Subject: Tabletop robot for our conversation studies

We study facial expression and turn-taking, and need a tabletop social robot: a head with a screen for a face, a moving neck, and a body with a soft cover. A laptop beside it runs speech and expressions. We will build three a year for our own experiments, and open them ourselves between studies.

It faces one or two seated people. The lit face should be at least 95 mm wide. The head should turn 40 degrees each way, look 30 degrees above level and 5 below, and lean 15 degrees to each side. It should turn and lean at 80 degrees a second and nod at 100. It speaks and listens through its own speaker and microphone.

The body must fit a circle of 210 mm, and the whole must stay below 360 mm in every pose and weigh under 2 kg. It stands free, and its own movements must not tip it. People will touch it. It must survive 100 N down on the crown, and 50 N against the brow with the body held. The neck should not trap fingertips.

The soft cover must come off for washing, and we want to reach every connector without removing the head. Power comes from our 7.4 V, 10 A adapter with a 5.5 x 2.5 mm plug; the peak load is 58 W, converter losses apart. The laptop's leads end in HDMI-A and USB-B. One switch must stop all motion and leave the face lit. Rooms reach 30 °C.

The maker is a small prototype workshop with plastic printers and light machine tools. It has no moulds, and one technician assembles by hand.

# The design

## What hands and gestures ask of the neck

A 5-inch display is lit over 108 mm, enough for the 95 asked. With its plugs and a rounded rim it gives a head 200 wide, 157 high and 140 deep. I put the screen's centre 105 above the neck's centre and 77 in front of it.

Two kinds of load follow:

- **Gestures.** The head weighs about 0.43 kg, an estimate. At full nod its weight asks about 0.2 N m. Reaching 120 deg/s in 0.1 s adds 0.43 × 0.12² × 21 = 0.13 N m.
- **Hands.** 50 N on the brow, 164 above the nod axis, is 8.2 N m. 100 N on the crown of a fully leant head, 75 off centre, is 7.5 N m.

The second kind is over twenty times the first. So the motors are sized for gestures, and a hand may turn them back to hard stops. From there stops and ball bearings carry the load.

## The choices that shape it

| Question | Chosen | Rejected, and why |
|---|---|---|
| Where the axes lie | All three cross at one point, 126 above the table | Nod axis 40 lower: a 40° nod swings the lean axis by 2 × 40 × sin 20° = 27 mm, so no close-fitting neck is possible |
| What carries the head | Separate ball bearings | The yaw motor's 6 mm shaft: 11.8 N m gives 557 MPa in bending |
| How it stands | Four rubber arcs round the rim, support at least 100 out | Three feet at the same radius: support falls to 50 between them, and 100 N on the crown tips it |
| How the body opens | Front and rear halves | One barrel: its 156 mm mouth cannot pass a 200 mm head |

## A neck of nested balls

Since the axes cross, every surface round the neck can be part of a ball about that point. From inside out they are:

- a finger shield on the turntable, radius 67.4;
- a collar that moves with the head, 68.4 to 70;
- a fixed neck rim on the body, 71 to 72.6;
- the opening in the head, 73.6.

Each gap is 1 mm and stays so in every pose. The collar still covers the shield's opening by about 1.5 mm with nod and lean both on their stops. Two pinches remain: the head's edge closes over the rim's rounded edge, a step of 2.6 mm, and at a full nod and lean the chin comes within 13 mm of the body's edge under the plush, and within 5 on both hard stops.

## Three joints, one motor type

Each joint is driven directly by the same serial bus servo, rated 0.5 N m and 1.9 at stall.

| Joint | Travel | Torque needed | Bearings | At the stop |
|---|---|---|---|---|
| Turn | ±45° | 0.8 kg × 0.07² × 16 = 0.06 N m | two 6805 | screw head against blocks on the deck |
| Nod | 33° up, 7° down | 0.33 N m | F6704 and 625 | 8.2 N m / 31.5 mm / 2 = 130 N on each lug |
| Lean | ±20° | 4.2 N × 0.11 × sin 20° + 0.10 = 0.26 N m | two F6704 | 7.5 N m / 24 mm = 310 N on the keel |

Hard stops lie 4° beyond each limit.

**Turn.** The two bearings are 9 mm apart between centres, so a push on the brow puts 11.8 / 0.009 = 1.3 kN on each, about half the static rating. An Oldham coupling inside the hub passes torque alone. The servo therefore needs no exact alignment, and the neck lifts off it.

**Nod.** The servo hangs on its own horn. A bent strip of 0.5 mm spring steel takes its reaction to the turntable and yields in the other directions, so the servo does not fight the bearings.

**Lean.** The servo sits in the yoke, at the centre of the balls. The head bracket spans it and turns on trunnions at both ends.

## Standing on a small base

With the head on its nod and lean stops, a hand on the crown acts 108 from the centre. Feet under the body's own edge, 75 out, would resist with 1.1 N m, of which the head's weight takes about 0.28: 0.82 / 0.033 = 25 N would tip the robot. So the base's floor runs out beyond the body as a flange 204 across, and the feet under it stand 100 out all round. There 100 N overturns with 100 N × 8 mm = 0.8 N m, while 1.55 kg resists with 1.52 − 0.28 = 1.2. A 3 mm steel plate on the floor supplies about 0.2 kg of the weight.

At worst 115 N stands on one side of the flange, 20 outside the body. Over 80 mm of arc that bends the 4 mm floor with 6 × 2300 / (80 × 4²) = 11 MPa, of the 45 or so that printed PLA bears. The sleeve's lower hem lies on top of the flange. The top hem holds the sleeve: an elastic in its foot grips the neck rim.

## Power, sound and the leads that move

Three stalled servos take 3 × 2.5 A × 7.4 V = 55.5 W and the display 2.5 W: 58 W. That is 7.8 A, which the inlet's slow 4 A fuse should ride out for the 2 s until the servos' own overload cut-out acts. Each servo also has its own 3 A fuse. A rocker switch cuts the servos' supply only, so the face stays lit.

The speaker has a closed cup and a duct to the front. The microphone sits in foam behind its own port.

Four leads cross the turning joint: video, display power and two servo leads. They hang in a free loop, 68 mm long, between clamps on deck and turntable, so no plug feels the turning. Video and display power are clamped again on the head's column. The lean servo's lead has no clamp on the yoke, so its plug there does feel the nod; the yoke needs a clamp for it.

## Materials for three robots a year

Three sets a year never repay a mould, so most pieces are filament prints. PLA softens near 55 °C, so in rooms at 30 °C it is chosen for the skin; the loaded neck gets PETG, which is tougher.

| Pieces | Material | Process, and what it asks |
|---|---|---|
| Face plate, head shell, collar, body halves, neck rim, base, speaker cup | PLA | printed; flat faces on the bed, supports where they can be pulled out |
| Deck, turntable, posts, yoke, bracket, finger shield, clamps, saddle, retainer, spacer, display carrier | PETG | printed; bearing seats in deck, posts and yoke are bored afterwards, 0.04 tight |
| Yaw hub, coupling dog, three trunnions | aluminium 6061-T6 | turned; hub and dog also milled |
| Coupling disc | acetal | milled |
| Torque arm | stainless spring steel 301 | laser-cut, one bend line |
| Ballast | mild steel S235 | laser-cut, tapped, zinc plated |
| Feet; gaskets and microphone ring | EPDM; foam | laser-cut |
| Two circuit boards | FR4 | two layers, parts soldered on |
| Sleeve | stretch plush, bought | cut as rectangles and sewn |

Servos, display, bearings, connectors, speaker, microphone and screws are bought. Brass inserts take the screws that go into prints.

## Building it and opening it again

1. Ballast, boards, sockets, speaker, microphone and yaw servo go into the base.
2. The neck is built on its deck as a unit: hub, turntable, drive post, nod servo, yoke, pivot post, lean servo, bracket, leads, shield, collar.
3. The neck is lowered on its coupling, screwed down and plugged in.
4. The body's halves close from front and rear, and the neck rim ties them together. Shims set its gap to the collar.
5. Sleeve, head shell and face follow.

For service the sleeve pulls off, and ten screws free both halves, which carry no wires. Four screws free the face for the display's plugs.

Two servo plugs would be covered without a way of their own. An opening of 12 × 20 in the base's floor lies under the turn servo's plug. A hatch in the finger shield, at the rear left, leads to the lean servo's: with the halves off and the neck rim held up, tweezers reach it through the 13 mm between pivot post and turntable's upright.

## Against the brief

| Target | Verdict |
|---|---|
| Lit face 95 mm | met, 108 |
| Turn 40°; up 30°, down 5°; lean 15° | met: 45; 33 and 7; 20 |
| 80 and 100 deg/s | controller limits are 90 and 120; to be tested under load, with the servos held to 0.5 N m |
| Own speaker and microphone | both fitted, but the audio board is drawn with its sockets only, and its amplifier and sound chip have to be chosen; hearing while it speaks is to be tested |
| Body within 210 mm | met: 204 over the base's flange, about 187 over the plush |
| Below 360 mm in every pose | met: 126 + √(77² + 183.5²) = 325 |
| Under 2 kg | about 1.55 kg, estimated; to be weighed |
| Not tipped by its own movements | met if the controller keeps to the 0.1 s ramp: the head's weight asks about 0.2 N m, and a sharp nod adds 0.43 × 0.12 × 21 × 0.24 = 0.26, against 1.5 |
| 100 N on the crown, 50 N on the brow | 100 N on the crown does not tip it, even with the head on both stops: 0.8 N m against 1.2; strength to be tested |
| No trapped fingertips | missed at two places, the head's edge on the rim and the chin over the body's edge |
| Cover comes off for washing | not shown yet: it goes up over the head, about 600 round, which stretches its 480 mm top hem by 25%, the 420 mm elastic in that by 43% and the 460 mm lower hem by 30%; the plush is bought with a stretch of at least 30%, but the lower hem's binding has none specified and needs clearly more |
| Every connector in reach with the head on | met once the sleeve is shown to come off over the head: the plugs on the turn and lean servos have an opening in the base and a hatch in the finger shield |
| 58 W at 7.4 V | met for short stalls only, since the inlet's fuse does not carry 7.8 A for long; to be tested |
| Adapter's plug, HDMI-A and USB-B leads | met: a 5.5 × 2.5 jack, one HDMI-A and two USB-B sockets at the rear, so the laptop needs two USB leads |
| Rooms at 30 °C | open: the heat of servos and boards in the closed body has to be measured; if it nears 55 °C, the PLA pieces round them must be PETG |
| Stop switch, face stays lit | missed in part: driven motion stops and the face stays lit, but the head may still sink onto a stop; the switch is at the rear |

The weak spots, and what must change:

- The closing edge at the rim would press with 26 N at stall. All three servos must therefore be set to a limit of 0.5 N m, since turning closes the sloping edge too, and it then presses with 0.5 / 0.072 = 7 N. The head's edge still needs a soft lip. At the chin the opening runs right up to the face's flange and lower screw, so the lip's room there has to be worked out. The body's edge must sink until the chin leaves 25 mm on the hard stops too, a finger's room in ISO 13854; that moves the rim's seat down to the nod servo's lead, which must run closer in.
- A level push of about 1.52 / 0.29 = 5 N on the brow tips a robot that nobody holds. A label on the front of the base's flange must ask people to hold the body.
- Under 50 N on the brow, the turntable's front screw hole reaches an estimated 34 MPa, against 35 for PETG. This is the first place to test. The turntable must be thicker there; by how much has to be worked out, and the neck may rise.
- The plush cuff stands high for looks. At a full nod and lean the chin pushes it aside by about 16 mm. If servos held to 0.5 N m don't reach their limits against it, the cuff must be lower.
- There are no brakes, so without power the head may settle on a stop. Nod and lean need springs that balance the head; their size and room have to be worked out.

Nine changes are not yet in the model that follows: the soft lip, the lower edge of the body, the thicker turntable, the balancing springs, the servos' torque limit, the label, the yoke's clamp, the audio board's circuit and the lower hem's stretch. All nine hold up its release.

design.py (build123d, millimetres) builds the pieces and their assembly, and ends with product, the parts list, where each made piece names the folder of its shop programs. Its other words: bodies: what moves as one, the first standing still; joins: how the copies of a body hold; joints: a tree, each at 0 in the pose drawn; cables: drawn only; order: each copy with the way it comes from, and how far; show: about six seconds of the product at work; bends: pressed aside as the other moves; yearly: how many are made in a year; spec: the ratings, loads, sizes and flows of such a product; drives: what moves each axis; tools: tool points with their payload. Part 1 of 3:

FILE: design.py
"""Tabletop social robot: an oval head with a screen for a face, on a three-axis neck over a barrel body in a plush sleeve."""

import copy
import functools
import math

from build123d import *


# ---- Axes: yaw, pitch and roll cross at the centre of the collar's ball
NECK_Z = 126
LOOK_UP = 8  # the head stands so far above level
SCREEN_UP, SCREEN_OUT = 105, 77  # centre of the face, from the centre of the neck
YAW_RANGE, NOD_DOWN, NOD_UP, ROLL_RANGE = 45, 15, 25, 20
OVERTRAVEL = 4  # from the software's limit to the hard stop, on all three axes

# ---- Fits and fastenings
PLAY, LEAD = 0.2, 0.4  # printed fits, a side; lead-in chamfers
CLEAR, M3_WELL = {2: 2.4, 2.5: 2.9, 3: 3.4}, 6.2  # clearance holes, and the counterbore for an M3 head
INSERT_L, BRIDGE_STEP = 4, 0.4
BEARING_PRESS, SHAFT_PRESS = 0.04, 0.01  # bored seats in plastic are under the ring, and hub and trunnions are over it (k6)
PILLAR_D, PILLAR_BORE, PILLAR_TOP = 12, 6.4, 4  # hollow pillars, screwed from below
PILOT_D, PILOT_H = 6.4, 1.2  # the spigot on each pillar

# ---- Head
HEAD_W, HEAD_H, HEAD_DEPTH, HEAD_WALL = 200, 157, 140, 1.8
DOME_FROM, DOME_FULLNESS = 30, 2.5  # full size to this depth, then a superellipse
FACE_T, FACE_SKIN, FACE_ROUND = 6, 2.4, 4
FLANGE_W, FLANGE_T, LIP_W, LIP_H = 6, 2.4, 1.6, 2.2  # the shell's rim and the face plate's lip in it
WINDOW_W, WINDOW_H = 121, 77
WINDOW_SCREWS = [(x * 113 / 2, y * 86 / 2) for x in (-1, 1) for y in (-1, 1)]
RIM_SCREWS = [(-183 / 2, 0), (183 / 2, 0), (0, -141 / 2), (0, 141 / 2)]
RECESS_D, RECESS_DEPTH, BOSS_D, RIM_BOSS_H = 5, 3.5, 8, 6
MOUNT_Z, MOUNT_W, MOUNT_H, MOUNT_T = 115, 31, 42, 7  # the pad in the shell that takes the bracket
MOUNT_SCREWS = [(x * 7, MOUNT_Z + z * 14) for x in (-1, 1) for z in (-1, 1)]
STRUT_D, STRUT_SPLAY, STRUT_WEB = 8, 14, 2
VENTS, VENT_L, VENT_W, VENT_PITCH = 4, 30, 2.4, 6

# ---- Display: a 5-inch 800 x 480 HDMI module with four ears
GLASS_W, GLASS_H, GLASS_SUNK, MODULE_T, PCB_T = 120.4, 76.4, 0.4, 6, 1.6
LIT_W, LIT_H, LIT_UP = 108, 65, 2.2
DISPLAY_BACK = GLASS_SUNK + MODULE_T + PCB_T
VIDEO_IN, POWER_IN = (GLASS_W / 2, -14, DISPLAY_BACK + 3.1), (GLASS_W / 2, 8, DISPLAY_BACK + 1.5)  # mouths of its sockets
VIDEO_PLUG, POWER_PLUG = (12, 20, 18), (10, 11, 14)  # right-angle plugs: out, across, back
GASKET_W, GASKET_H, GASKET_WEB, GASKET_T, GASKET_SQUEEZED = 80, 74, 6, 1, 0.7
CARRIER_BOSS_H = 6.4

# ---- Collar: a cap that moves with the head. It slides on the finger shield, a ball on the turntable, and covers that ball's throat
# in every pose: by 7 within the software's limits, and by 1.5 with pitch and roll both on their stops.
BALL_R, BALL_WALL = 70, 1.6
BALL_ANGLE, BALL_LEAN, BALL_EDGE = 78, 13, 0.6  # from its pole to its chamfered edge; it stands upright in the middle of the nod
COLLAR_SLOT_L, COLLAR_LUG_T, COLLAR_LUG_TOP, COLLAR_SCREWS = 32, 6, 83, [(-7, 77), (7, 77)]
SHIELD_GAP, SHIELD_WALL = 1, 1.2
SHIELD_R = BALL_R - BALL_WALL - SHIELD_GAP
THROAT_W, THROAT_L, THROAT_R, THROAT_Y, THROAT_Z = 86.5, 78, 15.5, -2, 55  # the shield's opening for the neck's column, measured at that height
SKIRT_R, SKIRT_WALL, SKIRT, SKIRT_SCREW_Z, SPOT_D, SPOT_DEPTH = 62, 1.8, 36.5, -32, 6.4, 0.3  # below the collar's lowest reach
NOTCH_W, NOTCH_TOP, NOTCH_R = 36, -17.5, 6  # for the pitch servo and its lead
HATCH_W, HATCH_TOP, HATCH_ANGLE = 26, -20, 125  # the way to the roll servo's plug, between the pivot post and the turntable's upright
SHIELD_POST_ANGLE, SHIELD_POST_W, SHIELD_POST_T, SHIELD_POST_H = 35, 10, 8, 9  # four posts stand so far up inside the skirt

# ---- Neck rim: the body's thin, rigid edge, which stands out of the sleeve close round the collar. It is a zone of a ball about the
# neck's centre, and so is the head's opening: the head passes over the rim with the same gap in every pose, on the hard stops too.
RIM_GAP, RIM_WALL, RIM_ROUND, RIM_TOP, RIM_TILT = 1, 1.6, 0.5, 153, 10  # so high at the sides; toward the front its edge sinks behind the cloth
RIM_IN, RIM_OUT = BALL_R + RIM_GAP, BALL_R + RIM_GAP + RIM_WALL
RIM_FOOT_Z, RIM_FOOT_T, RIM_SEAT_R, RIM_LEDGE = 112, 2, 78, 2  # its foot lies in a seat of the body's halves
RIM_FOOT_R, RIM_LUG_W, NECK_SCREW_R, NECK_SCREW_Z = RIM_SEAT_R - PLAY / 2, 9, 80, 117  # four screws go through the halves into its lugs

# ---- Body: a barrel through three points (radius, height)
BARREL = [(76, 0), (88, 65), (74, 152)]
BODY_WALL, SHOULDER_Z, SHELL_TOP = 2, 100, 122  # the halves' top edge stays 13 from the head at a full nod and lean, and 5 on both hard stops
SHELL_PCD, SHELL_BOSS_D, SHELL_BOSS_H = 147, 7.4, 9
TAB_X, TAB_T, TAB_L, TAB_Z, TAB_SCREW_X = 83, 7, 12, 80, 85.5  # two tabs tie the shell to its cover
GRILLE_D, GRILLE_PITCH, GRILLE_HOLE = 31, 5, 3.5
DUCT_D, DUCT_BORE, SEAL_T, SEAL_SQUEEZE = 41, 35, 2, 0.6  # the speaker's duct and its gasket; the shell presses so far into it and into the microphone's ring
MIC_X, MIC_Y, MIC_Z, MIC_D, MIC_L, MIC_PORT_D = -41, -61, 56, 9.7, 4.5, 6  # the floor of its cup, on a post of the base
MIC_RING_D, MIC_RING_BORE, MIC_RING_T, MIC_SOCKET_D, MIC_CUP_D = 15, 8.9, 6, 14, 18  # the foam is squeezed 30% between cup and capsule
MIC_POST_W, MIC_POST_Y = 12, (-59, -52)

# ---- Sleeve: each bobble is a tuft of pile, drawn as a smooth cap
CLOTH, SLEEVE_FROM, HEM_W, HEM_H = 1.5, 11, 5.5, 4  # the lower hem lies on the base's flange
CUFF_TOP = 145
HEM_OUT, HEM_OVER, HEM_T, HEM_FOOT = 2, 3, 4.5, 3  # the top hem is a deep fold of plush, which stands on the body's edge and keeps the sleeve's cuff upright; its foot, so high, grips the neck rim
COLUMNS, ROWS, FIRST_ROW, ROW_PITCH = 20, 7, 4, 22
BOBBLE_PROUD, BOBBLE_R, BOBBLE_GAP = 4, 14.6, 1  # an oval cap, as wide as its column less the gap
PUFF_PROUD, PUFF_R = 1.5, 7
TUFT_R, TUFT_UP = 4.6, 2  # the last row rolls over the top hem
SEAM_ALLOWANCE = 10  # on every edge, turned in and not drawn
PLUSH_STRETCH, BOTTOM_STRETCH = 1.15, 1.08  # the tube is cut small: 15% at the belly leaves 8% at the body's edge and none at the cuff's top

# ---- Base
BASE_R, BASE_Z, BASE_T = 102, 3, 4  # the floor runs out beyond the body as a flange, which carries the feet
FLOOR = BASE_Z + BASE_T
# Four rubber arcs run round the very rim, so the robot stands on 100 in every direction. 100 N on the crown can turn the head to its
# nod and lean stops, and then acts 108 from the centre: it overturns with 0.8 N m, against 1.2 N m of the robot's weight.
FOOT_R, FOOT_W, FOOT_ARC = 98, 7, 78
BALLAST_D, BALLAST_T, BALLAST_PCD = 115, 3, 46
BALLAST_WAY, BALLAST_WAY_W = ((0, -23), (4, 8)), 12  # the yaw servo's lead lies in this slot
RAIL_X, RAIL_Y, RAIL_LIP = (7.5, 14.2), (-36, -4.5), 5  # the yaw servo stands on two rails, between their lips
OPENING_X, OPENING_Y = 6, (-32, -12)  # in the floor, under the yaw servo's plug
STANDOFF_D, BOARD_Z = 7, 15
DECK_PILLARS = [(x * 57, y * 29) for x in (-1, 1) for y in (-1, 1)]
BAY_W, BAY_Y, BAY_TOP, BAY_WALL = 84, 59, 52, 3
PANEL = BAY_Y + BAY_WALL
PORT_Z, FUSE_X = 40, 26
SWITCH_W, SWITCH_H, SWITCH_Y, SWITCH_Z = 19, 12.7, 84, 62  # on a panel of its own above the bay, level with the body's skin
HOOD_W, HOOD_L, HOOD_TOP = 30, 12, 72
HDMI_Z, HDMI_EARS, HDMI_L, HDMI_W, HDMI_H = 24, 30, 26, 21, 12  # an HDMI-A coupler, whose nose is flush with the panel
INLET_PLUG = (14, 12, 11)  # the angle plug behind it: out to the left, deep, high

# ---- Boards, on the right (servos) and on the left (audio)
BOARD_X, BOARD_Y, BOARD_CORNER = (14.5, 50.5), (-33, 58), 14
BOARD_HOLES = [(x, y) for x in (18.5, 46.5) for y in (-29, 38)]
BOARD_TOP = BOARD_Z + PCB_T
USB_X, USB_W, USB_H, USB_L = 28, 12, 11, 16.5  # USB-B socket
USB_LUGS, USB_LUG_D, USB_LUG_BACK = 12.04, 2.3, 10.3
SUPPLY_AT, STOP_AT, DISPLAY_AT = (24.5, 18.5), (24, 0.8), (46, -18)
BUS_AT = [(46.5, 16.5), (46.5, 5), (46.5, -6.5)]  # the neck's sockets stand along the outer edge, between the deck's arms
SPEAKER_AT, MIC_AT = (-24, -21), (-41, -21)
VH, XH, BUS = (7.9, 8.5, 9, 15), (7.4, 5.8, 7, 9.5), (9.9, 4.9, 6, 9)  # JST VH and XH, Molex 5267: long, wide, high, high when plugged
XT, XT_PITCH, XT_PIN_D = (10.2, 5.2, 10.7, 19.5), 5, 1.8  # XT30: the supply's plug fits no other socket
VH_PITCH, VH_PIN_D, VH_PIN_OFF, SOCKET_WALL, PLUG_GRIP = 3.96, 1.7, 0.55, 0.7, 0.02

# ---- Speaker
SPEAKER_W, SPEAKER_T, SPEAKER_L, SPEAKER_HOLES = 40, 2.5, 19, 33
CUP_W, CUP_L, CUP_WALL, CUP_Y, CUP_Z = 44, 25, 2, -66, 33
CUP_EARS, CUP_EAR_T = [(-28, -47), (28, -47)], 4
LEAD_X, LEAD_HOLE_D = -15, 2.5  # the holes for the speaker's and the microphone's leads are stopped with a drop of glue

# ---- Bus servo of the STS3215 kind; z along its shaft, x toward its far end
SERVO_NEAR, SERVO_FAR, SERVO_W, SERVO_T = 10.1, 35.1, 24.7, 30
SERVO_BOSS_D, SERVO_COVER_W, SPLINE_D = 20.6, 14.6, 6
HORN_D, HORN_T, HORN_FACE, HORN_PCD, HORN_RECESS = 20, 3, 19.5, 14, 8
HORN_SCREW_D, HORN_SCREW_PROUD, HORN_SCREW_ROOM = 5.5, 0.5, 6.2  # the M3 screw that holds the horn on its spline
SERVO_ACROSS, SERVO_HOLE_NEAR, SERVO_HOLE_FRONT, SERVO_HOLE_REAR, SERVO_HOLE_L = 10.25, 8.3, 29, 32.75, 6
SERVO_SOCKETS, PLUG_OUT = (17, 23), 3
SEAT_WALL, SEAT_TOP = 3, -14  # the roll servo's pocket, for its far end

# ---- Yaw joint
# Two spaced 6805 bearings carry the neck: 50 N on the brow tilts it with 11.8 N m, which is 1.3 kN on each, half its static rating.
YAW_SEAT_Z, YAW_SCREW_Z, M2_WELL = 16, 5, 4.4  # the servo is screwed to the base from below
DECK_Z, DECK_T, DECK_R, DECK_BOSS_H = 47, 4, 28, 6
DECK_RIB_W, DECK_RIB_H = 7, 15
YAW_BEARING, YAW_BEARING_Z, SPACER_T = (25, 37, 7), 54.5, 2
UPPER_BEARING_Z = YAW_BEARING_Z + YAW_BEARING[2] + SPACER_T
LEDGE_D, TOWER_D, RETAINER_PCD, RETAINER_T, RETAINER_SPIGOT = 33.6, 49, 47, 2, 0.6
TOWER_TOP = UPPER_BEARING_Z + YAW_BEARING[2] + RETAINER_SPIGOT
HUB_Z, HUB_L, HUB_FROM, HUB_SHOULDER_D = YAW_SEAT_Z + SERVO_T / 2 + HORN_FACE, 25, 1, 28.5  # heights on hub and coupling count from the horn's face
HORN_PILOT_D, HORN_PILOT_L, TABLE_PILOT_D, TABLE_PILOT_L = 7.9, 1, 7, 3.5
HUB_TAP, HUB_DRILL = 9, 11  # from the top: thread and hole
# An Oldham coupling inside the hub passes torque alone: it floats 0.7 sideways and 0.6 in height, and has 0.5 deg of play. At stall its tongues bear 20 MPa.
SLOT_W, TONGUE_PLAY, TONGUE_LEAD, COUPLING_TURN = 4, 0.03, 0.5, 45
DOG_T, DOG_H, DOG_RELIEF = 3, 8.5, 1.5  # its flange, its tongue's top, and room for the horn's centre screw
DISC_D, DISC_T, DISC_SLOT, DISC_TONGUE_L, DISC_TONGUE_H = 19.5, 5.5, 3, 17, 4.5
HUB_BORE, HUB_SLOT_L, COUPLING_FLOAT = 21.5, 18.6, 0.6
DISC_Z, TONGUE_W = DOG_H - DISC_SLOT, SLOT_W - TONGUE_PLAY
HUB_FLOOR = DISC_Z + DISC_T + COUPLING_FLOAT
GROOVE_D, GROOVE_W, CIRCLIP_T = 23.9, 1.3, 1.2  # DIN 471, 25 mm
STOP_R, STOP_BLOCK, STOP_HEAD_D = 36, 12, 5.5
TABLE_Z, TABLE_T, TABLE_R, TABLE_REAR, TABLE_PCD = HUB_Z + HUB_L, 7, 41, 44, 19
TABLE_SCREW_Z, TABLE_TOP = TABLE_Z + 5, TABLE_Z + TABLE_T

# ---- Pitch and roll joints, from the centre of the neck
# Each runs in two ball bearings, which carry the head. A hand that overpowers one turns it back to the hard stop:
# there 8.2 N m is 130 N on each lug of the yoke, 7.5 N m is 310 N along the bracket's keel, and no bearing takes over 250 N.
NECK_BEARING, NECK_FLANGE_D, NECK_FLANGE_T = (20, 27, 4), 28.5, 0.8  # F6704, static rating 730 N
TRUNNION_L, TRUNNION_SEAT, TRUNNION_D, TRUNNION_SUNK, HOUSING_R = 8, 6.3, 22, 1, 17.5
HOUSING_FACE = TRUNNION_SEAT - NECK_FLANGE_T  # from a horn's face
PITCH_HORN_X, YOKE_GRIP = 26, 11
PITCH_SERVO_X = PITCH_HORN_X + HORN_FACE
YOKE_X, YOKE_Y, YOKE_IN = PITCH_HORN_X - TRUNNION_L + TRUNNION_SUNK, HORN_FACE + HOUSING_FACE, HORN_FACE + 0.8
YOKE_FOOT, YOKE_CORNER_Z, YOKE_ARCH_Z = 16, -31, -18
LUG_W, LUG_R, LUG_IN, LUG_GAP = 16, (26, 37), 4.5, 0.7  # the pitch stops: a lug on each side, in a window of each post
PITCH_BEARING, PIVOT_HUB_R, PIVOT_INSERT_L = (5, 16, 5), 12.5, 9.5  # 625
POST_X, DRIVE_X, POST_T, DRIVE_T = -23, PITCH_HORN_X - HOUSING_FACE, 10, 6.6  # the inner faces of both posts, and how thick they are
POST_Y, POST_KNEE_Z, POST_EAR, POST_FOOT_H, POST_SET = (-36.5, 26.5), -22, 8, 6, 0.5  # a post can be set so far each way
POST_SCREWS = [(x, y) for x in (POST_X - POST_T / 2, DRIVE_X + POST_T / 2) for y in (POST_Y[0] - POST_EAR / 2, POST_Y[1] + POST_EAR / 2)]
# The pitch servo hangs on its horn. A bent spring strip takes its torque to the turntable, and gives in every other way: 0.3 out of height is 8 N.
ARM_T, ARM_BEND_R, ARM_W, ARM_STRIP, ARM_TOP, ARM_WINDOW_Z, ARM_HOLE_D = 0.5, 2, 27, 6, -5, -33, 2.2
ARM_FOOT_X, ARM_FOOT_L, ARM_FOOT_W, ARM_FOOT_Z, ARM_SCREW_Y = 56, 9, 43, -40.5, 17
ARM_X, ARM_SCREWS = PITCH_SERVO_X - SERVO_T / 2 - ARM_T, [(ARM_FOOT_X, -ARM_SCREW_Y), (ARM_FOOT_X, ARM_SCREW_Y)]
BRACKET_W, BRACKET_LEG, BRIDGE_Z, BRIDGE_T, KEEL_W, KEEL_Z = 25, 5, 27, 7, 9, 18.5  # the roll stops: the keel meets the yoke's side walls
STOP_ROOT_R, KEEL_R = 5, 4  # the stops blend into the roll bearings' housings
BRACKET_Y = HORN_FACE + TRUNNION_L + BRACKET_LEG
COLUMN_Y, COLUMN_T, LEDGE = -10.5, 12, 5
WAIST_Z, WAIST_R, WAIST_BEVELS = (59, 70), 3, ((5, 9), (1.5, 1.5))  # at front and rear, across and along, so that the column clears the throat's corners with both joints on their stops

# ---- The neck's leads are clamped on the deck, on the turntable and on the column
CLAMP_H, CLAMP_T, CLAMP_SCREWS, CLAMP_Z = 12, 6, 18, 55
CLAMP_GRIP, MOUTH_R = 4, 8  # it grips in its middle, and both mouths flare with this radius
VIDEO_WAY, POWER_WAY, BUS_WAY = ((-5.8, -1.8), 3.3), ((-1.8, 1.2), 2.4), ((1.2, 5.8), 2.9)  # from, to and depth: each squeezes its leads by 8 or 9%
ANCHOR_Y, SADDLE_T = 26, 2  # under the deck's rear edge
UPRIGHT_W, UPRIGHT_T, TABLE_CLAMP_Z, DRIVER_D, DRIVER_Z = 31, 7, 97, 6, 87  # on the turntable; the driver reaches the roll servo's screws through it

ADD, CUT, KEEP = Mode.ADD, Mode.SUBTRACT, Mode.INTERSECT
ON_FLOOR = (Align.CENTER, Align.CENTER, Align.MIN)
NECK = Pos(0, 0, NECK_Z) * Rot(-LOOK_UP, 0, 0)
FACE_ON_NECK = Pos(0, -SCREEN_OUT, SCREEN_UP) * Rot(-90, 0, 0)  # z into the head, y down
FACE = NECK * FACE_ON_NECK


def ring(diameter, angles):
    return [(diameter / 2 * math.cos(math.radians(a)), diameter / 2 * math.sin(math.radians(a))) for a in angles]


def tipped(points, angle):
    """Points (y, z) of the yoke, with the head so many degrees above level; or points (x, z) of the bracket, with the head leant so far."""
    c, s = math.cos(math.radians(angle)), math.sin(math.radians(angle))
    return [(y * c + z * s, z * c - y * s) for y, z in points]


DIAGONALS = (45, 135, 225, 315)
HORN_HOLES = ring(HORN_PCD, DIAGONALS)
SHELL_SCREWS = ring(SHELL_PCD, DIAGONALS)
TABLE_SCREWS = ring(TABLE_PCD, range(0, 360, 90))
BALLAST_SCREWS = ring(BALLAST_PCD, (90, 210, 330))
RETAINER_SCREWS = ring(RETAINER_PCD, (90, 210, 330))
SHIELD_POSTS = (SHIELD_POST_ANGLE, 180 - SHIELD_POST_ANGLE, 180 + SHIELD_POST_ANGLE, -SHIELD_POST_ANGLE)
SHIELD_SEAT_R = SKIRT_R - SKIRT_WALL - PLAY / 2
STANDOFFS = [(side * x, y) for side in (1, -1) for x, y in BOARD_HOLES]
SPEAKER_SCREWS = [(x * SPEAKER_HOLES / 2, y * SPEAKER_HOLES / 2) for x in (-1, 1) for y in (-1, 1)]
NEAR_SCREWS, FRONT_SCREWS, REAR_SCREWS = ([(u * SERVO_ACROSS, -far) for u in (-1, 1)] for far in (SERVO_HOLE_NEAR, SERVO_HOLE_FRONT, SERVO_HOLE_REAR))
YAW_SERVO_SCREWS, PITCH_SERVO_SCREWS = NEAR_SCREWS + REAR_SCREWS, NEAR_SCREWS + FRONT_SCREWS
SEAT_W, SEAT_T, SEAT_FLOOR = SERVO_W / 2 + PLAY, SERVO_T / 2 + PLAY, -SERVO_FAR - PLAY
SEAT_OUT = SEAT_T + SEAT_WALL
TAB_SCREW = [(TAB_L / 2, TAB_Z)]
MIC_FACE = MIC_Y - MIC_RING_T + SEAL_SQUEEZE
CLAMP_HOLES = [-CLAMP_SCREWS / 2, CLAMP_SCREWS / 2]
ANCHOR_SCREWS = [(x, ANCHOR_Y) for x in CLAMP_HOLES]


# ---- Features. A spot is (y, z) on axis x, (x, z) on axis y and (x, y) on axis z.
def across(axis, spot, at, way):
    """The plane at that spot which faces up (+1) or down (-1) the axis."""
    k = "xyz".index(axis)
    return Plane((*spot[:k], at, *spot[k:]), x_dir=(0, 1, 0) if k == 0 else (1, 0, 0), z_dir=[math.copysign(1, way) * (i == k) for i in range(3)])


def boss(axis, spots, d, root, tip, lead=0.0):
    """Round bosses from root to tip, with a chamfer on the tip."""
    with Locations(*[across(axis, s, root, tip - root) for s in spots]):
        Cylinder(d / 2, abs(tip - root) - lead, align=ON_FLOOR)
        if lead:
            with Locations((0, 0, abs(tip - root) - lead)):
                Cone(d / 2, d / 2 - lead, lead, align=ON_FLOOR)


def hole(axis, spots, d, mouth, floor, lead=0.0):
    """Holes from mouth to floor, with a chamfer at the mouth."""
    with Locations(*[across(axis, s, mouth, floor - mouth) for s in spots]):
        Cylinder(d / 2, abs(floor - mouth), align=ON_FLOOR, mode=CUT)
        if lead:
            Cone(d / 2 + lead, d / 2, lead, align=ON_FLOOR, mode=CUT)


def radial(radius, z):
    """The planes that face outward at the finger shield's four posts, and at the neck rim's four lugs."""
    return [Rot(0, 0, angle) * across("x", (0, z), radius, 1).location for angle in SHIELD_POSTS]


def block(x, y, z, mode=ADD):
    with Locations((sum(x) / 2, sum(y) / 2, sum(z) / 2)):
        Box(abs(x[1] - x[0]), abs(y[1] - y[0]), abs(z[1] - z[0]), mode=mode)


def both(half, middle=0.0):
    return middle - half, middle + half


def bridged(spots, wide, narrow, ceiling):
    """Two thin steps over a counterbore that is printed mouth down, so that its ceiling is bridged in straight beads."""
    with BuildSketch(Plane.XY.offset(ceiling)) as slots:
        with Locations(*spots):
            Circle(wide / 2 - 0.1)
        for x, y in spots:
            with Locations((x, y + wide / 2 + narrow / 2), (x, y - wide / 2 - narrow / 2)):
                Rectangle(wide, wide, mode=CUT)
    extrude(slots.sketch, BRIDGE_STEP, mode=CUT)
    for x, y in spots:
        block(both(narrow / 2, x), both(narrow / 2, y), (ceiling, ceiling + 2 * BRIDGE_STEP), CUT)


def pillars(spots, foot, top):
    """Hollow pillars with a spigot; an M3 screw goes up inside each."""
    boss("z", spots, PILLAR_D, foot, top)
    boss("z", spots, PILOT_D, top, top + PILOT_H - PLAY, LEAD)
    hole("z", spots, PILLAR_BORE, foot, top - PILLAR_TOP, LEAD)
    bridged(spots, PILLAR_BORE, CLEAR[3] + 0.1, top - PILLAR_TOP)
    hole("z", spots, CLEAR[3], foot, top + PILOT_H)


def pocket_lead(x, y, top, size=2 * LEAD):
    """The chamfer round the mouth of a pocket that opens upward."""
    with BuildSketch(Plane.XY.offset(top - size)) as mouth:
        with Locations((sum(x) / 2, sum(y) / 2)):
            Rectangle(x[1] - x[0], y[1] - y[0])
    extrude(mouth.sketch, size, taper=-45, mode=CUT)


# ---- The skin
BARREL_ARC = Edge.make_three_point_arc(*[(r, 0, z) for r, z in BARREL])


def girth(z, out=0.0):
    """The body's radius at height z, or that of a layer so far outside it."""
    centre = BARREL_ARC.arc_center
    return centre.X + math.sqrt((BARREL_ARC.radius + out) ** 2 - (z - centre.Z) ** 2)


def meridian(out, z0, z1):
    return [(girth(z, out), z) for z in (z0, (z0 + z1) / 2, z1)]


def barrel(out, z0, z1, core=0.0, angle=360.0):
    with BuildPart() as part:
        with BuildSketch(Plane.XZ):
            with BuildLine():
                side = ThreePointArc(*meridian(out, z0, z1))
                Polyline(side @ 1, (core, z1), (core, z0), side @ 0)
            make_face()
        revolve(axis=Axis.Z, revolution_arc=angle)
    return part.part


CUFF_FOOT, CUFF_EDGE = (Vector(girth(z), z) for z in (SHELL_TOP, CUFF_TOP))
CUFF_L, CUFF_LEAN = (CUFF_EDGE - CUFF_FOOT).length, math.degrees(math.atan2(CUFF_FOOT.X - CUFF_EDGE.X, CUFF_TOP - SHELL_TOP))


def on_cuff(*points):
    """(radius, height) of points that lie (out, up) from the foot of the sleeve's cuff."""
    return [(CUFF_FOOT.X + r, SHELL_TOP + z) for r, z in tipped(points, -CUFF_LEAN)]


def worn_on(core, angle):
    """What the sleeve lies on: the barrel, and above it the top hem."""
    with BuildPart() as part:
        with BuildSketch(Plane.XZ):
            with BuildLine():
                side = ThreePointArc(*meridian(0, SLEEVE_FROM - HEM_H, SHELL_TOP))
                Polyline(side @ 1, *on_cuff((0, CUFF_L), (-CLOTH, CUFF_L + HEM_OVER / 2)), (core, CUFF_TOP + HEM_OVER), (core, SLEEVE_FROM - HEM_H), side @ 0)
            make_face()
        revolve(axis=Axis.Z, revolution_arc=angle)
    return part.part


def top_hem_section():
    corners = [*on_cuff((0, 0), (0, CUFF_L), (HEM_OUT, CUFF_L), (HEM_OUT, CUFF_L + HEM_OVER), (-HEM_T, CUFF_L + HEM_OVER)), (CUFF_FOOT.X - HEM_T, SHELL_TOP + HEM_FOOT), (RIM_OUT, SHELL_TOP + HEM_FOOT), (RIM_OUT, SHELL_TOP)]
    with BuildSketch(Plane.XZ) as sketch:
        Polygon(*corners, align=None)
        fillet(sketch.vertices().sort_by(Axis.Y)[-2:], HEM_OVER - 0.5)
    return sketch.sketch


def on_barrel(z, turn, out):
    """A place so far outside the body, with z square to it and x round it."""
    point = Vector(girth(z), 0, z)
    normal = (point - BARREL_ARC.arc_center).normalized()
    return Rot(0, 0, turn) * Plane(point + normal * out, x_dir=(0, 1, 0), z_dir=normal).location


def oval_body(long, short):
    with BuildPart() as part:
        with BuildSketch(Plane.XZ):
            Ellipse(long, short)
            Rectangle(2 * long, short, align=(Align.CENTER, Align.MIN), mode=CUT)
        revolve(axis=Axis.X)
    return part.part


def half_column(radius):
    return radius * math.sin(math.pi / COLUMNS) - BOBBLE_GAP / 2


def bobble(z):
    """The oval body whose cap is a bobble at height z."""
    radius = girth(z, CLOTH)
    half = half_column(radius)
    sunk = BOBBLE_R - BOBBLE_PROUD - half**2 / (2 * radius)
    return oval_body(half / math.sqrt(1 - (sunk / BOBBLE_R) ** 2), BOBBLE_R)


@functools.cache
def gore():
    """One column of bobbles on its ground cloth."""
    angle, core, top = 360 / COLUMNS, 50, CUFF_TOP + HEM_OVER / 3
    rows = [FIRST_ROW + k * ROW_PITCH for k in range(ROWS)]
    bumps = [on_barrel(z, angle / 2, CLOTH + BOBBLE_PROUD - BOBBLE_R) * bobble(z) for z in rows]
    bumps += [on_barrel(z + ROW_PITCH / 2, turn, CLOTH + PUFF_PROUD - PUFF_R) * Rot(0, 90, 0) * Solid.make_sphere(PUFF_R) for z in rows[:-1] for turn in (0, angle)]
    ground, room = (barrel(out, SLEEVE_FROM, top, core, angle) for out in (CLOTH, 2 * BOBBLE_PROUD + CLOTH))
    tuft = on_barrel(CUFF_TOP + TUFT_UP, angle / 2, CLOTH / 3) * oval_body(half_column(CUFF_EDGE.X), TUFT_R)
    return ground.fuse(*[(bump - ground) & room for bump in bumps]) + tuft - worn_on(core, angle) - Solid.revolve(top_hem_section().face(), angle, Axis.Z)


def columns(first, last):
    """Those columns side by side; column 0 is centred on +x, and they count toward the rear."""
    each = [Rot(0, 0, (k - 0.5) * 360 / COLUMNS) * copy.deepcopy(gore()) for k in range(first, last + 1)]
    return each[0].fuse(*each[1:])


@functools.cache
def dome(inset, start):
    """The head behind the face, so far under its skin."""
    a, b, long, power = HEAD_W / 2 - inset, HEAD_H / 2 - inset, HEAD_DEPTH - DOME_FROM - inset, DOME_FULLNESS
    rows = [(start, 1), ((start + DOME_FROM) / 2, 1)]
    for degrees in (0, 8, 16, 24, 32, 40, 48, 56, 64, 72, 79, 85):
        c, s = math.cos(math.radians(degrees)), math.sin(math.radians(degrees))
        reach = (c**power + s**power) ** (-1 / power)
        rows.append((DOME_FROM + long * s * reach, c * reach))
    with BuildPart() as part:
        for depth, share in rows:
            with BuildSketch(Plane.XY.offset(depth)):
                Ellipse(a * share, b * share)
        loft()
    return part.part


def head_oval(inset):
    with BuildSketch() as sketch:
        Ellipse(HEAD_W / 2 - inset, HEAD_H / 2 - inset)
    return sketch.sketch


# ---- Head
def make_face_plate():
    with BuildPart() as part:
        extrude(head_oval(0), FACE_T)
        fillet(part.edges().sort_by(Axis.Z)[0], FACE_ROUND)
        with BuildSketch(Plane.XY.offset(FACE_T)):  # locating lip
            add(head_oval(FLANGE_W + PLAY))
            with Locations(*RIM_SCREWS):
                Rectangle(BOSS_D + 3, BOSS_D + 3, mode=CUT)
        extrude(amount=LIP_H)
        with BuildSketch(Plane.XY.offset(FACE_SKIN)):  # hollow, with a rib round the window
            add(head_oval(FLANGE_W + PLAY + LIP_W))
            Rectangle(WINDOW_W + 4, WINDOW_H + 4, mode=CUT)
            with Locations(*RIM_SCREWS, *WINDOW_SCREWS):
                Circle(BOSS_D / 2 + 0.5, mode=CUT)
        extrude(amount=FACE_T + LIP_H, mode=CUT)
        with BuildSketch(Plane.XY.offset(FACE_T)):
            add(head_oval(FLANGE_W + PLAY + LIP_W))
        extrude(amount=LIP_H, mode=CUT)
        boss("z", WINDOW_SCREWS, BOSS_D, FACE_T, GLASS_SUNK + MODULE_T)
        block(both(WINDOW_W / 2), both(WINDOW_H / 2), (0, DISPLAY_BACK), CUT)
        pocket_lead(both(WINDOW_W / 2), both(WINDOW_H / 2), FACE_T)
        hole("z", RIM_SCREWS + WINDOW_SCREWS, CLEAR[2.5], 0, DISPLAY_BACK)
        hole("z", RIM_SCREWS + WINDOW_SCREWS, RECESS_D, 0, RECESS_DEPTH, 0.2)
    return part.part


def make_head_shell():
    pad, down = SCREEN_OUT + COLUMN_Y, SCREEN_UP - MOUNT_Z
    screws = [(x, SCREEN_UP - z) for x, z in MOUNT_SCREWS]
    with BuildPart() as struts:  # from the pad to the back of the dome
        lean, long = math.tan(math.radians(STRUT_SPLAY)), HEAD_DEPTH - pad + 6
        for x in (-1, 1):
            roots = [Vector(x * (MOUNT_W - STRUT_D - 2) / 2, down + y * (MOUNT_H - STRUT_D - 2) / 2, pad + 2) for y in (-1, 1)]
            ways = [Vector(x * lean, y * lean, 1).normalized() for y in (-1, 1)]
            with Locations(*[Plane(root, z_dir=heading) for root, heading in zip(roots, ways)]):
                Cylinder(STRUT_D / 2, long, align=ON_FLOOR)
            web = Face(Wire.make_polygon([*roots, roots[1] + ways[1] * long, roots[0] + ways[0] * long]))
            extrude(web, STRUT_WEB / 2, both=True)
        add(dome(HEAD_WALL / 2, FACE_T), mode=KEEP)
    with BuildPart() as part:
        add(dome(0, FACE_T))
        add(dome(HEAD_WALL, FACE_T + FLANGE_T), mode=CUT)
        extrude(head_oval(FLANGE_W), FACE_T + FLANGE_T + 1, mode=CUT)
        with BuildSketch(Plane.XY.offset(FACE_T)):  # bosses for the rim screws
            for x, y in RIM_SCREWS:
                reach = (HEAD_W if x else HEAD_H) / 2 - HEAD_WALL / 2 - math.hypot(x, y)
                with Locations(Pos(x, y) * Rot(0, 0, math.degrees(math.atan2(y, x)))):
                    Circle(BOSS_D / 2)
                    Rectangle(reach, BOSS_D, align=(Align.MIN, Align.CENTER))
        extrude(amount=RIM_BOSS_H)
        with Locations(FACE_ON_NECK.inverse() * Rot(180, 0, 90)):  # the opening that passes over the neck rim
            Sphere(RIM_OUT + RIM_GAP, mode=CUT)
        hole("z", RIM_SCREWS, 3.5, FACE_T, FACE_T + RIM_BOSS_H + 1, LEAD / 2)
        with BuildSketch(Plane.XY.offset(HEAD_DEPTH - 10)):
            with Locations((0, down)), GridLocations(0, VENT_PITCH, 1, VENTS):
                SlotOverall(VENT_L, VENT_W)
        extrude(amount=12, mode=CUT)
        add(struts.part)
        with BuildSketch(Plane.XY.offset(pad - 2)):  # the pad, whose two lips take the column between them
            with Locations((0, down)):
                RectangleRounded(MOUNT_W, MOUNT_H, 2)
        extrude(amount=MOUNT_T + 2)
        block(both(BRACKET_W / 2 + PLAY), both(MOUNT_H, down), (pad - 2, pad), CUT)
        hole("z", screws, 4, pad, pad + INSERT_L + 1.5, LEAD / 2)
    return part.part


def make_display_carrier():
    with BuildPart() as part:
        with BuildSketch(Plane.XY.offset(GASKET_SQUEEZED)):
            RectangleRounded(GASKET_W, GASKET_H, 3)
            for x, y in WINDOW_SCREWS:
                SlotCenterPoint(((x + math.copysign(GASKET_W / 2 - 4, x)) / 2, (y + math.copysign(GASKET_H / 2 - 4, y)) / 2), (x, y), BOSS_D - 1)
            RectangleRounded(GASKET_W - 2 * GASKET_WEB, GASKET_H - 2 * GASKET_WEB, 3, mode=CUT)
        extrude(amount=CARRIER_BOSS_H - GASKET_SQUEEZED)
        boss("z", WINDOW_SCREWS, BOSS_D, 0, CARRIER_BOSS_H)
        hole("z", WINDOW_SCREWS, 3.5, 0, CARRIER_BOSS_H, LEAD / 2)
    return part.part


def make_display_gasket():
    with BuildPart() as part:
        with BuildSketch():
            RectangleRounded(GASKET_W, GASKET_H, 3)
            RectangleRounded(GASKET_W - 2 * GASKET_WEB, GASKET_H - 2 * GASKET_WEB, 3, mode=CUT)
        extrude(amount=GASKET_T)
    return part.part


def make_display_frame():
    with BuildPart() as part:
        block(both(GLASS_W / 2), both(GLASS_H / 2), (GLASS_SUNK, GLASS_SUNK + MODULE_T))
        block(both(LIT_W / 2), both(LIT_H / 2, -LIT_UP), (0, GLASS_SUNK + MODULE_T / 2), CUT)
    return part.part


def make_display_panel():
    with BuildPart() as part:
        block(both(LIT_W / 2), both(LIT_H / 2, -LIT_UP), (GLASS_SUNK, GLASS_SUNK + MODULE_T / 2))
    return part.part


def make_display_board():
    with BuildPart() as part:
        with BuildSketch(Plane.XY.offset(GLASS_SUNK + MODULE_T)):
            Rectangle(GLASS_W, GLASS_H)
            with Locations(*[(x, y - math.copysign(4, y)) for x, y in WINDOW_SCREWS]):
                SlotCenterToCenter(8, GLASS_W - 2 * WINDOW_SCREWS[-1][0], rotation=90)
        extrude(amount=PCB_T)
        hole("z", WINDOW_SCREWS, 3, 0, DISPLAY_BACK)
        for (x, y, z), long, wide in ((VIDEO_IN, 11, 15), (POWER_IN, 5.7, 8)):  # HDMI-A and micro-USB sockets
            high = z - DISPLAY_BACK
            block((x - long, x), both(wide / 2, y), both(high, z))
            block((x - long + 2, x), both(wide / 2 - 0.5, y), both(high - 0.6, z), CUT)
        block(both(7, 8), both(7, -6), (DISPLAY_BACK, DISPLAY_BACK + 1.6))  # scaler
        block(both(12, -8), both(2.5, 22), (DISPLAY_BACK, DISPLAY_BACK + 2))  # the panel's flat-cable socket
    return part.part


def angle_plug(mouth, size, tongue_l, tongue_w):
    high = mouth[2] - DISPLAY_BACK
    with BuildPart() as part:
        with BuildSketch(Plane.XY.offset(-high - 1.2)):
            RectangleRounded(size[0], size[1], 2, align=(Align.MIN, Align.CENTER))
        extrude(amount=size[2] + high + 1.2)
        block((-tongue_l, 0), both(tongue_w / 2 + PLUG_GRIP), both(high - 0.6 + PLUG_GRIP))
    return part.part


def make_video_plug():
    return angle_plug(VIDEO_IN, VIDEO_PLUG, 8, 14)


def make_power_plug():
    return angle_plug(POWER_IN, POWER_PLUG, 3.5, 7)


def make_inlet_plug():
    out, deep, high = INLET_PLUG
    with BuildPart() as part:
        block((-out, HDMI_W / 2), (-deep, 0), both(high / 2))
        block(both(7 + PLUG_GRIP), (0, 8), both(2.3 + PLUG_GRIP))  # HDMI-A
    return part.part


# ---- Neck
def make_collar():
    """It hangs on the neck's column by a lug inside the head, and is screwed tight on three shims that give its gap to the shield."""
    half, front, edge = BRACKET_W / 2, COLUMN_Y - COLUMN_T, BALL_R * math.cos(math.radians(BALL_ANGLE))
    with BuildPart() as lug:
        block(both(half + PLAY + 2), (front - COLLAR_LUG_T, front + COLUMN_T / 2), (0, COLLAR_LUG_TOP))
        Sphere(BALL_R - BALL_WALL / 2, mode=CUT)
    with BuildPart() as ways:
        with BuildSketch(), Locations((0, front)):  # for the column and the display's leads, whose plugs pass first
            Rectangle(BRACKET_W + 2 * PLAY, COLLAR_SLOT_L, align=(Align.CENTER, Align.MIN))
        extrude(amount=COLLAR_LUG_TOP)
        boss("y", COLLAR_SCREWS, CLEAR[3], front, front - COLLAR_LUG_T)
    with BuildPart() as part:
        with BuildSketch(Plane.XZ) as section:
            Circle(BALL_R)
            Circle(BALL_R - BALL_WALL, mode=CUT)
            with Locations((0, edge)):
                Rectangle(BALL_R, BALL_R, align=Align.MIN, mode=KEEP)
            chamfer(section.vertices().sort_by(Axis.X)[-1], BALL_EDGE)
        revolve(axis=Axis.Z)
        add(lug.part, rotation=(-BALL_LEAN, 0, 0))
        add(ways.part, rotation=(-BALL_LEAN, 0, 0), mode=CUT)
    return part.part


def make_finger_shield():
    """A smooth ball wherever the collar's edge runs within the software's limits; with pitch and roll both on their stops, that edge dips about 4 below the hatch's top."""
    with BuildPart() as part:
        with BuildSketch(Plane.XZ):
            Circle(SHIELD_R)
            Rectangle(2 * SKIRT_R, SKIRT, align=(Align.CENTER, Align.MAX))
            Circle(SHIELD_R - SHIELD_WALL, mode=CUT)
            Rectangle(2 * (SKIRT_R - SKIRT_WALL), SKIRT, align=(Align.CENTER, Align.MAX), mode=CUT)
            with Locations((0, -SKIRT)):
                Rectangle(BALL_R, SKIRT + BALL_R, align=Align.MIN, mode=KEEP)
        revolve(axis=Axis.Z)
        for share in (0.6, 1.3):  # the throat's edge stands square to the ball
            with BuildSketch(Plane.XY.offset(share * THROAT_Z)), Locations((0, share * THROAT_Y)):
                RectangleRounded(share * THROAT_W, share * THROAT_L, share * THROAT_R)
        loft(mode=CUT)
        with Locations(*radial(SKIRT_R - SPOT_DEPTH, SKIRT_SCREW_Z)):
            Cylinder(SPOT_D / 2, 2 * SPOT_DEPTH, align=ON_FLOOR, mode=CUT)
            Cylinder(CLEAR[3] / 2, 4 * SKIRT_WALL, mode=CUT)
        with BuildSketch(Plane.YZ), Locations((0, NOTCH_TOP)):
            RectangleRounded(NOTCH_W, SKIRT, NOTCH_R, align=(Align.CENTER, Align.MAX))
        extrude(amount=BALL_R, mode=CUT)
        with Locations(Pos(0, 0, HATCH_TOP) * Rot(0, 0, HATCH_ANGLE)):
            Box(BALL_R, HATCH_W, SKIRT, align=(Align.MIN, Align.CENTER, Align.MAX), mode=CUT)
    return part.part


def make_head_bracket():
    outer, seat, top = BRACKET_Y, BRACKET_Y - BRACKET_LEG, MOUNT_Z + MOUNT_H / 2
    inner, front = seat - TRUNNION_SUNK, COLUMN_Y - COLUMN_T
    ledge, deck = MOUNT_Z - MOUNT_H / 2, BRIDGE_Z + BRIDGE_T
    with BuildPart() as part:
        with BuildSketch(Plane.YZ) as side:
            Polygon((-outer, 0), (-inner, 0), (-inner, BRIDGE_Z), (inner, BRIDGE_Z), (inner, 0), (outer, 0), (outer, deck), (COLUMN_Y, deck), (COLUMN_Y, ledge - 4),
                    (COLUMN_Y + LEDGE, ledge - 4), (COLUMN_Y + LEDGE, ledge), (COLUMN_Y, ledge), (COLUMN_Y, top), (front, top), (front, deck), (-outer, deck), align=None)
            fillet([v for v in side.vertices() if abs(v.Y - deck) < 0.01], 4.5)
            with Locations((COLUMN_Y - COLUMN_T / 2, COLLAR_LUG_TOP + 4)):
                Circle(3, mode=CUT)
        extrude(amount=BRACKET_W / 2, both=True)
        for y, out, (wide, long) in zip((front, COLUMN_Y), (-1, 1), WAIST_BEVELS):  # the waist: a flat on each corner, which runs out in a radius
            for way in (-1, 1):
                with BuildSketch(Plane((way * (BRACKET_W / 2 - wide), y, sum(WAIST_Z) / 2), x_dir=(way * long, out * wide, 0), z_dir=(way * wide, -out * long, 0))):
                    RectangleRounded(COLUMN_T, WAIST_Z[1] - WAIST_Z[0], WAIST_R, align=(Align.MIN, Align.CENTER))
                extrude(amount=COLUMN_T, both=True, mode=CUT)
        with BuildSketch(Plane.XZ) as keel:
            with Locations((0, KEEL_Z)):
                Rectangle(KEEL_W, BRIDGE_Z - KEEL_Z, align=(Align.CENTER, Align.MIN))
            fillet(keel.vertices().group_by(Axis.Y)[0], KEEL_R)
        extrude(amount=inner, both=True)
        for way in (-1, 1):
            boss("y", [(0, 0)], BRACKET_W, way * inner, way * outer)
            hole("y", [(0, 0)], TRUNNION_D + 2 * PLAY, way * inner, way * seat)  # the trunnions slide up into these seats
            block(both(TRUNNION_D / 2 + PLAY), (way * inner, way * seat), (-BRACKET_W, 0), CUT)
        hole("y", HORN_HOLES, CLEAR[3], -outer, outer)
        hole("y", [(0, 0)], 5, -outer, outer)
        hole("y", MOUNT_SCREWS, CLEAR[3], front, COLUMN_Y)
        hole("y", COLLAR_SCREWS, 4, front, front + INSERT_L + 1.5, LEAD / 2)
        hole("y", [(x, CLAMP_Z) for x in CLAMP_HOLES], 3.5, COLUMN_Y, COLUMN_Y - INSERT_L - 2, LEAD / 2)
    return part.part


def trunnion_profile():
    """(diameter, height) from the horn's face outward."""
    bore, edge = NECK_BEARING[0] + SHAFT_PRESS, 0.3
    return [(bore - 2 * edge, 0), (bore, edge), (bore, TRUNNION_SEAT), (TRUNNION_D, TRUNNION_SEAT), (TRUNNION_D, TRUNNION_L - edge), (TRUNNION_D - 2 * edge, TRUNNION_L)]


def make_trunnion():
    with BuildPart() as part:
        with BuildSketch(Plane.XZ):
            Polygon((0, TRUNNION_L), (0, 0), *[(d / 2, z) for d, z in trunnion_profile()], align=None)
        revolve(axis=Axis.Z)
        hole("z", [(0, 0)], HORN_SCREW_ROOM, 0, TRUNNION_L)
        hole("z", HORN_HOLES, CLEAR[3], 0, TRUNNION_L)
    return part.part

def waisted(plane, low, high):
    """A way along the plane's y: from low to high across where the clamp grips, and flared toward both mouths."""
    with BuildSketch(plane) as sketch:
        with Locations(((low + high) / 2, 0)):
            Rectangle(high - low + MOUTH_R, CLAMP_H)
        with Locations((low - MOUTH_R, 0), (high + MOUTH_R, 0)):
            SlotCenterToCenter(CLAMP_GRIP, 2 * MOUTH_R, rotation=90, mode=CUT)
    return sketch.sketch


def make_cable_clamp():
    (left, _), (_, right) = VIDEO_WAY[0], BUS_WAY[0]
    with BuildPart() as ways:
        for (x0, x1), deep in (VIDEO_WAY, POWER_WAY, BUS_WAY):
            x0, x1 = x0 - MOUTH_R * (x0 == left), x1 + MOUTH_R * (x1 == right)
            extrude(waisted(Plane((x1, 0, 0), x_dir=(0, 0, 1), z_dir=(-1, 0, 0)), -deep, deep), x1 - x0, dir=(-1, 0, 0))
        extrude(waisted(Plane.XY, left, right), CLAMP_T, dir=(0, 0, 1), mode=KEEP)
    with BuildPart() as part:
        with BuildSketch():
            RectangleRounded(BRACKET_W, CLAMP_H, 1.5)
        extrude(amount=CLAMP_T)
        add(ways.part, mode=CUT)
        hole("z", [(x, 0) for x in CLAMP_HOLES], CLEAR[2.5], 0, CLAMP_T)
    return part.part


def make_cable_saddle():
    """The anchor's other jaw, under the deck: the leads bend up round its curved face."""
    with BuildPart() as part:
        with BuildSketch(Plane.YZ), Locations((0, SADDLE_T - MOUTH_R)):
            SlotCenterToCenter(CLAMP_GRIP, 2 * MOUTH_R)
        extrude(amount=BRACKET_W / 2, both=True)
        with BuildSketch():
            RectangleRounded(BRACKET_W, CLAMP_H, 1.5)
        extrude(amount=SADDLE_T, mode=KEEP)
        hole("z", [(x, 0) for x in CLAMP_HOLES], CLEAR[2.5], 0, SADDLE_T)
    return part.part


def make_pitch_yoke():
    """A closed box round the roll servo: its end walls hold the roll bearings, and its side walls carry the pivots and all four stops."""
    bottom, lean = SEAT_FLOOR - SEAT_WALL, ROLL_RANGE + OVERTRAVEL
    root, tip = tipped([(KEEL_W / 2, KEEL_Z - KEEL_W / 2), (KEEL_W / 2, BRIDGE_Z - 1)], lean)
    eave = tip[1] - (YOKE_X - tip[0]) * math.tan(math.radians(lean))
    with BuildPart() as part:
        with BuildSketch(Plane.XZ) as end_wall:
            Polygon((0, bottom), (YOKE_X, bottom), (YOKE_X, eave), tip, root, (0, root[1]), align=None)
            mirror(about=Plane.YZ)
            Circle(HOUSING_R)
            fillet([v for v in end_wall.vertices() if abs(math.hypot(v.X, v.Y) - HOUSING_R) < 0.01], STOP_ROOT_R)
        extrude(amount=YOKE_Y, both=True)
        with BuildSketch(Plane.YZ):  # its lower corners swing clear of the turntable
            Polygon((0, bottom), (YOKE_FOOT, bottom), (YOKE_Y, YOKE_CORNER_Z), (YOKE_Y, BRIDGE_Z), (0, BRIDGE_Z), align=None)
            mirror(about=Plane.YZ)
        extrude(amount=YOKE_X, both=True, mode=KEEP)
        for wall, end in ((-YOKE_X, POST_X - LUG_IN), (YOKE_X, DRIVE_X + LUG_IN)):
            block((wall, end), both(LUG_W / 2), (-LUG_R[1], -LUG_R[0]))
        boss("x", [(0, 0)], 2 * PIVOT_HUB_R, -YOKE_X, POST_X + 1)
        boss("x", [(0, 0)], 8.4, POST_X + 1, POST_X)  # bears on the inner ring alone
        block(both(SEAT_W), both(SEAT_T), (SEAT_FLOOR, 0), CUT)
        block(both(SEAT_W), both(YOKE_IN), (SEAT_TOP, BRIDGE_Z), CUT)
        with BuildSketch(Plane.YZ.offset(-SEAT_W)):  # lead-in for the servo
            with Locations((0, SEAT_TOP)):
                Trapezoid(2 * SEAT_T + 4 * LEAD, 2 * LEAD, 45, rotation=180, align=(Align.CENTER, Align.MIN))
        extrude(amount=2 * SEAT_W, mode=CUT)
        block(both(SERVO_COVER_W / 2 + PLAY), (0, YOKE_IN), (SEAT_FLOOR, 0), CUT)
        for way in (-1, 1):
            block(both(SEAT_W), (way * SEAT_OUT, way * YOKE_Y), (bottom, YOKE_ARCH_Z), CUT)  # for the servo's screws and plug
            hole("y", [(0, 0)], NECK_BEARING[1] - BEARING_PRESS, way * YOKE_Y, 0, LEAD / 2)
        hole("y", FRONT_SCREWS, CLEAR[2], -SEAT_OUT, 0)
        hole("y", REAR_SCREWS, CLEAR[2], SEAT_OUT, 0)
        hole("x", [(0, 0)], TRUNNION_D + 2 * PLAY, YOKE_X, YOKE_X - TRUNNION_SUNK, LEAD)
        hole("x", HORN_HOLES, CLEAR[3], SEAT_W, YOKE_X)
        hole("x", HORN_HOLES, M3_WELL, SEAT_W, PITCH_HORN_X - YOKE_GRIP)
        hole("x", HORN_HOLES, 4.4, -SEAT_W, POST_X)  # the driver reaches the horn's screws through these
        hole("x", [(0, 0)], PITCH_BEARING[0] + 1, POST_X, -SEAT_W)
    return part.part


def post_outline():
    """Both posts of the pitch joint. The ends of the window are the stops."""
    foot, (front, rear), reach = TABLE_TOP - NECK_Z, POST_Y, 2 * LUG_R[1]
    step = foot + POST_FOOT_H
    with BuildSketch() as window:
        Polygon(*tipped([(-LUG_W / 2, 0), (-LUG_W / 2, -reach)], LOOK_UP + NOD_UP + OVERTRAVEL), *tipped([(LUG_W / 2, -reach), (LUG_W / 2, 0)], LOOK_UP - NOD_DOWN - OVERTRAVEL), align=None)
        Circle(math.hypot(LUG_W / 2, LUG_R[1]) + LUG_GAP, mode=KEEP)
        Circle(LUG_R[0] - LUG_GAP, mode=CUT)
        fillet(window.vertices(), LUG_GAP)
    with BuildSketch() as sketch:
        Polygon((front - POST_EAR, foot), (rear + POST_EAR, foot), (rear + POST_EAR, step), (rear, step), (rear, POST_KNEE_Z), *ring(2 * HOUSING_R - 1, (25, 140)),
                (front, POST_KNEE_Z), (front, step), (front - POST_EAR, step), align=None)
        Circle(HOUSING_R)
        add(window.sketch, mode=CUT)
    return sketch.sketch


def make_pivot_post():
    foot, back = TABLE_TOP - NECK_Z, POST_X - POST_T
    with BuildPart() as part:
        extrude(Plane.YZ.offset(back) * post_outline(), POST_T)
        hole("x", [(0, 0)], PITCH_BEARING[1] - BEARING_PRESS, POST_X, POST_X - PITCH_BEARING[2], LEAD)
        hole("x", [(0, 0)], PITCH_BEARING[1] - 3, POST_X, back)
        hole("z", POST_SCREWS[:2], 3 + 2 * POST_SET, foot, foot + POST_FOOT_H)
    return part.part


def make_drive_post():
    """It holds the bearing before the pitch servo's horn."""
    foot, back = TABLE_TOP - NECK_Z, DRIVE_X + DRIVE_T
    with BuildPart() as part:
        extrude(Plane.YZ.offset(DRIVE_X) * post_outline(), back - DRIVE_X)
        for _, y in POST_SCREWS[2:]:
            block((back, DRIVE_X + POST_T), both(POST_EAR / 2, y), (foot, foot + POST_FOOT_H))
        hole("x", [(0, 0)], NECK_BEARING[1] - BEARING_PRESS, DRIVE_X, back, LEAD / 2)
        hole("z", POST_SCREWS[2:], 3 + 2 * POST_SET, foot, foot + POST_FOOT_H)
    return part.part


def arm_leg(down_to):
    """The torque arm where it lies on the servo, as (y, z)."""
    with BuildSketch() as sketch:
        with Locations((0, ARM_TOP)):
            Rectangle(ARM_W, ARM_TOP - down_to, align=(Align.CENTER, Align.MAX))
        Circle(SERVO_BOSS_D / 2 + LEAD, mode=CUT)
        fillet(sketch.vertices().group_by(Axis.Y)[-1], 1)
        with Locations((0, ARM_WINDOW_Z)):
            RectangleRounded(ARM_W - 2 * ARM_STRIP, ARM_W, 2, align=(Align.CENTER, Align.MAX), mode=CUT)
        with Locations(*PITCH_SERVO_SCREWS):
            Circle(ARM_HOLE_D / 2, mode=CUT)
    return sketch.sketch


def arm_foot(start):
    """Its two springy strips and the bar at their end, as (x, y)."""
    with BuildSketch() as sketch:
        with Locations(*[(start, y) for y in both((ARM_W - ARM_STRIP) / 2)]):
            Rectangle(ARM_FOOT_X - start, ARM_STRIP, align=(Align.MIN, Align.CENTER))
        with Locations((ARM_FOOT_X, 0)):
            Rectangle(ARM_FOOT_L, ARM_FOOT_W)
        fillet([v for v in sketch.vertices() if v.X > start + 1], 2)
        with Locations(*ARM_SCREWS):
            Circle(1.5 + POST_SET, mode=CUT)
    return sketch.sketch


def make_torque_arm():
    bend_x, bend_z = ARM_X + ARM_T + ARM_BEND_R, ARM_FOOT_Z + ARM_T + ARM_BEND_R
    with BuildPart() as part:
        extrude(Plane.YZ.offset(ARM_X) * arm_leg(bend_z), ARM_T, dir=(1, 0, 0))
        for y in (ARM_W / 2, ARM_STRIP - ARM_W / 2):
            with BuildSketch(Plane.XZ.offset(-y)), Locations((bend_x, bend_z)):
                Circle(ARM_BEND_R + ARM_T)
                Circle(ARM_BEND_R, mode=CUT)
                Rectangle(2 * ARM_BEND_R, 2 * ARM_BEND_R, align=Align.MAX, mode=KEEP)
            extrude(amount=ARM_STRIP, dir=(0, -1, 0))
        extrude(Plane.XY.offset(ARM_FOOT_Z) * arm_foot(bend_x), ARM_T, dir=(0, 0, 1))
    return part.part
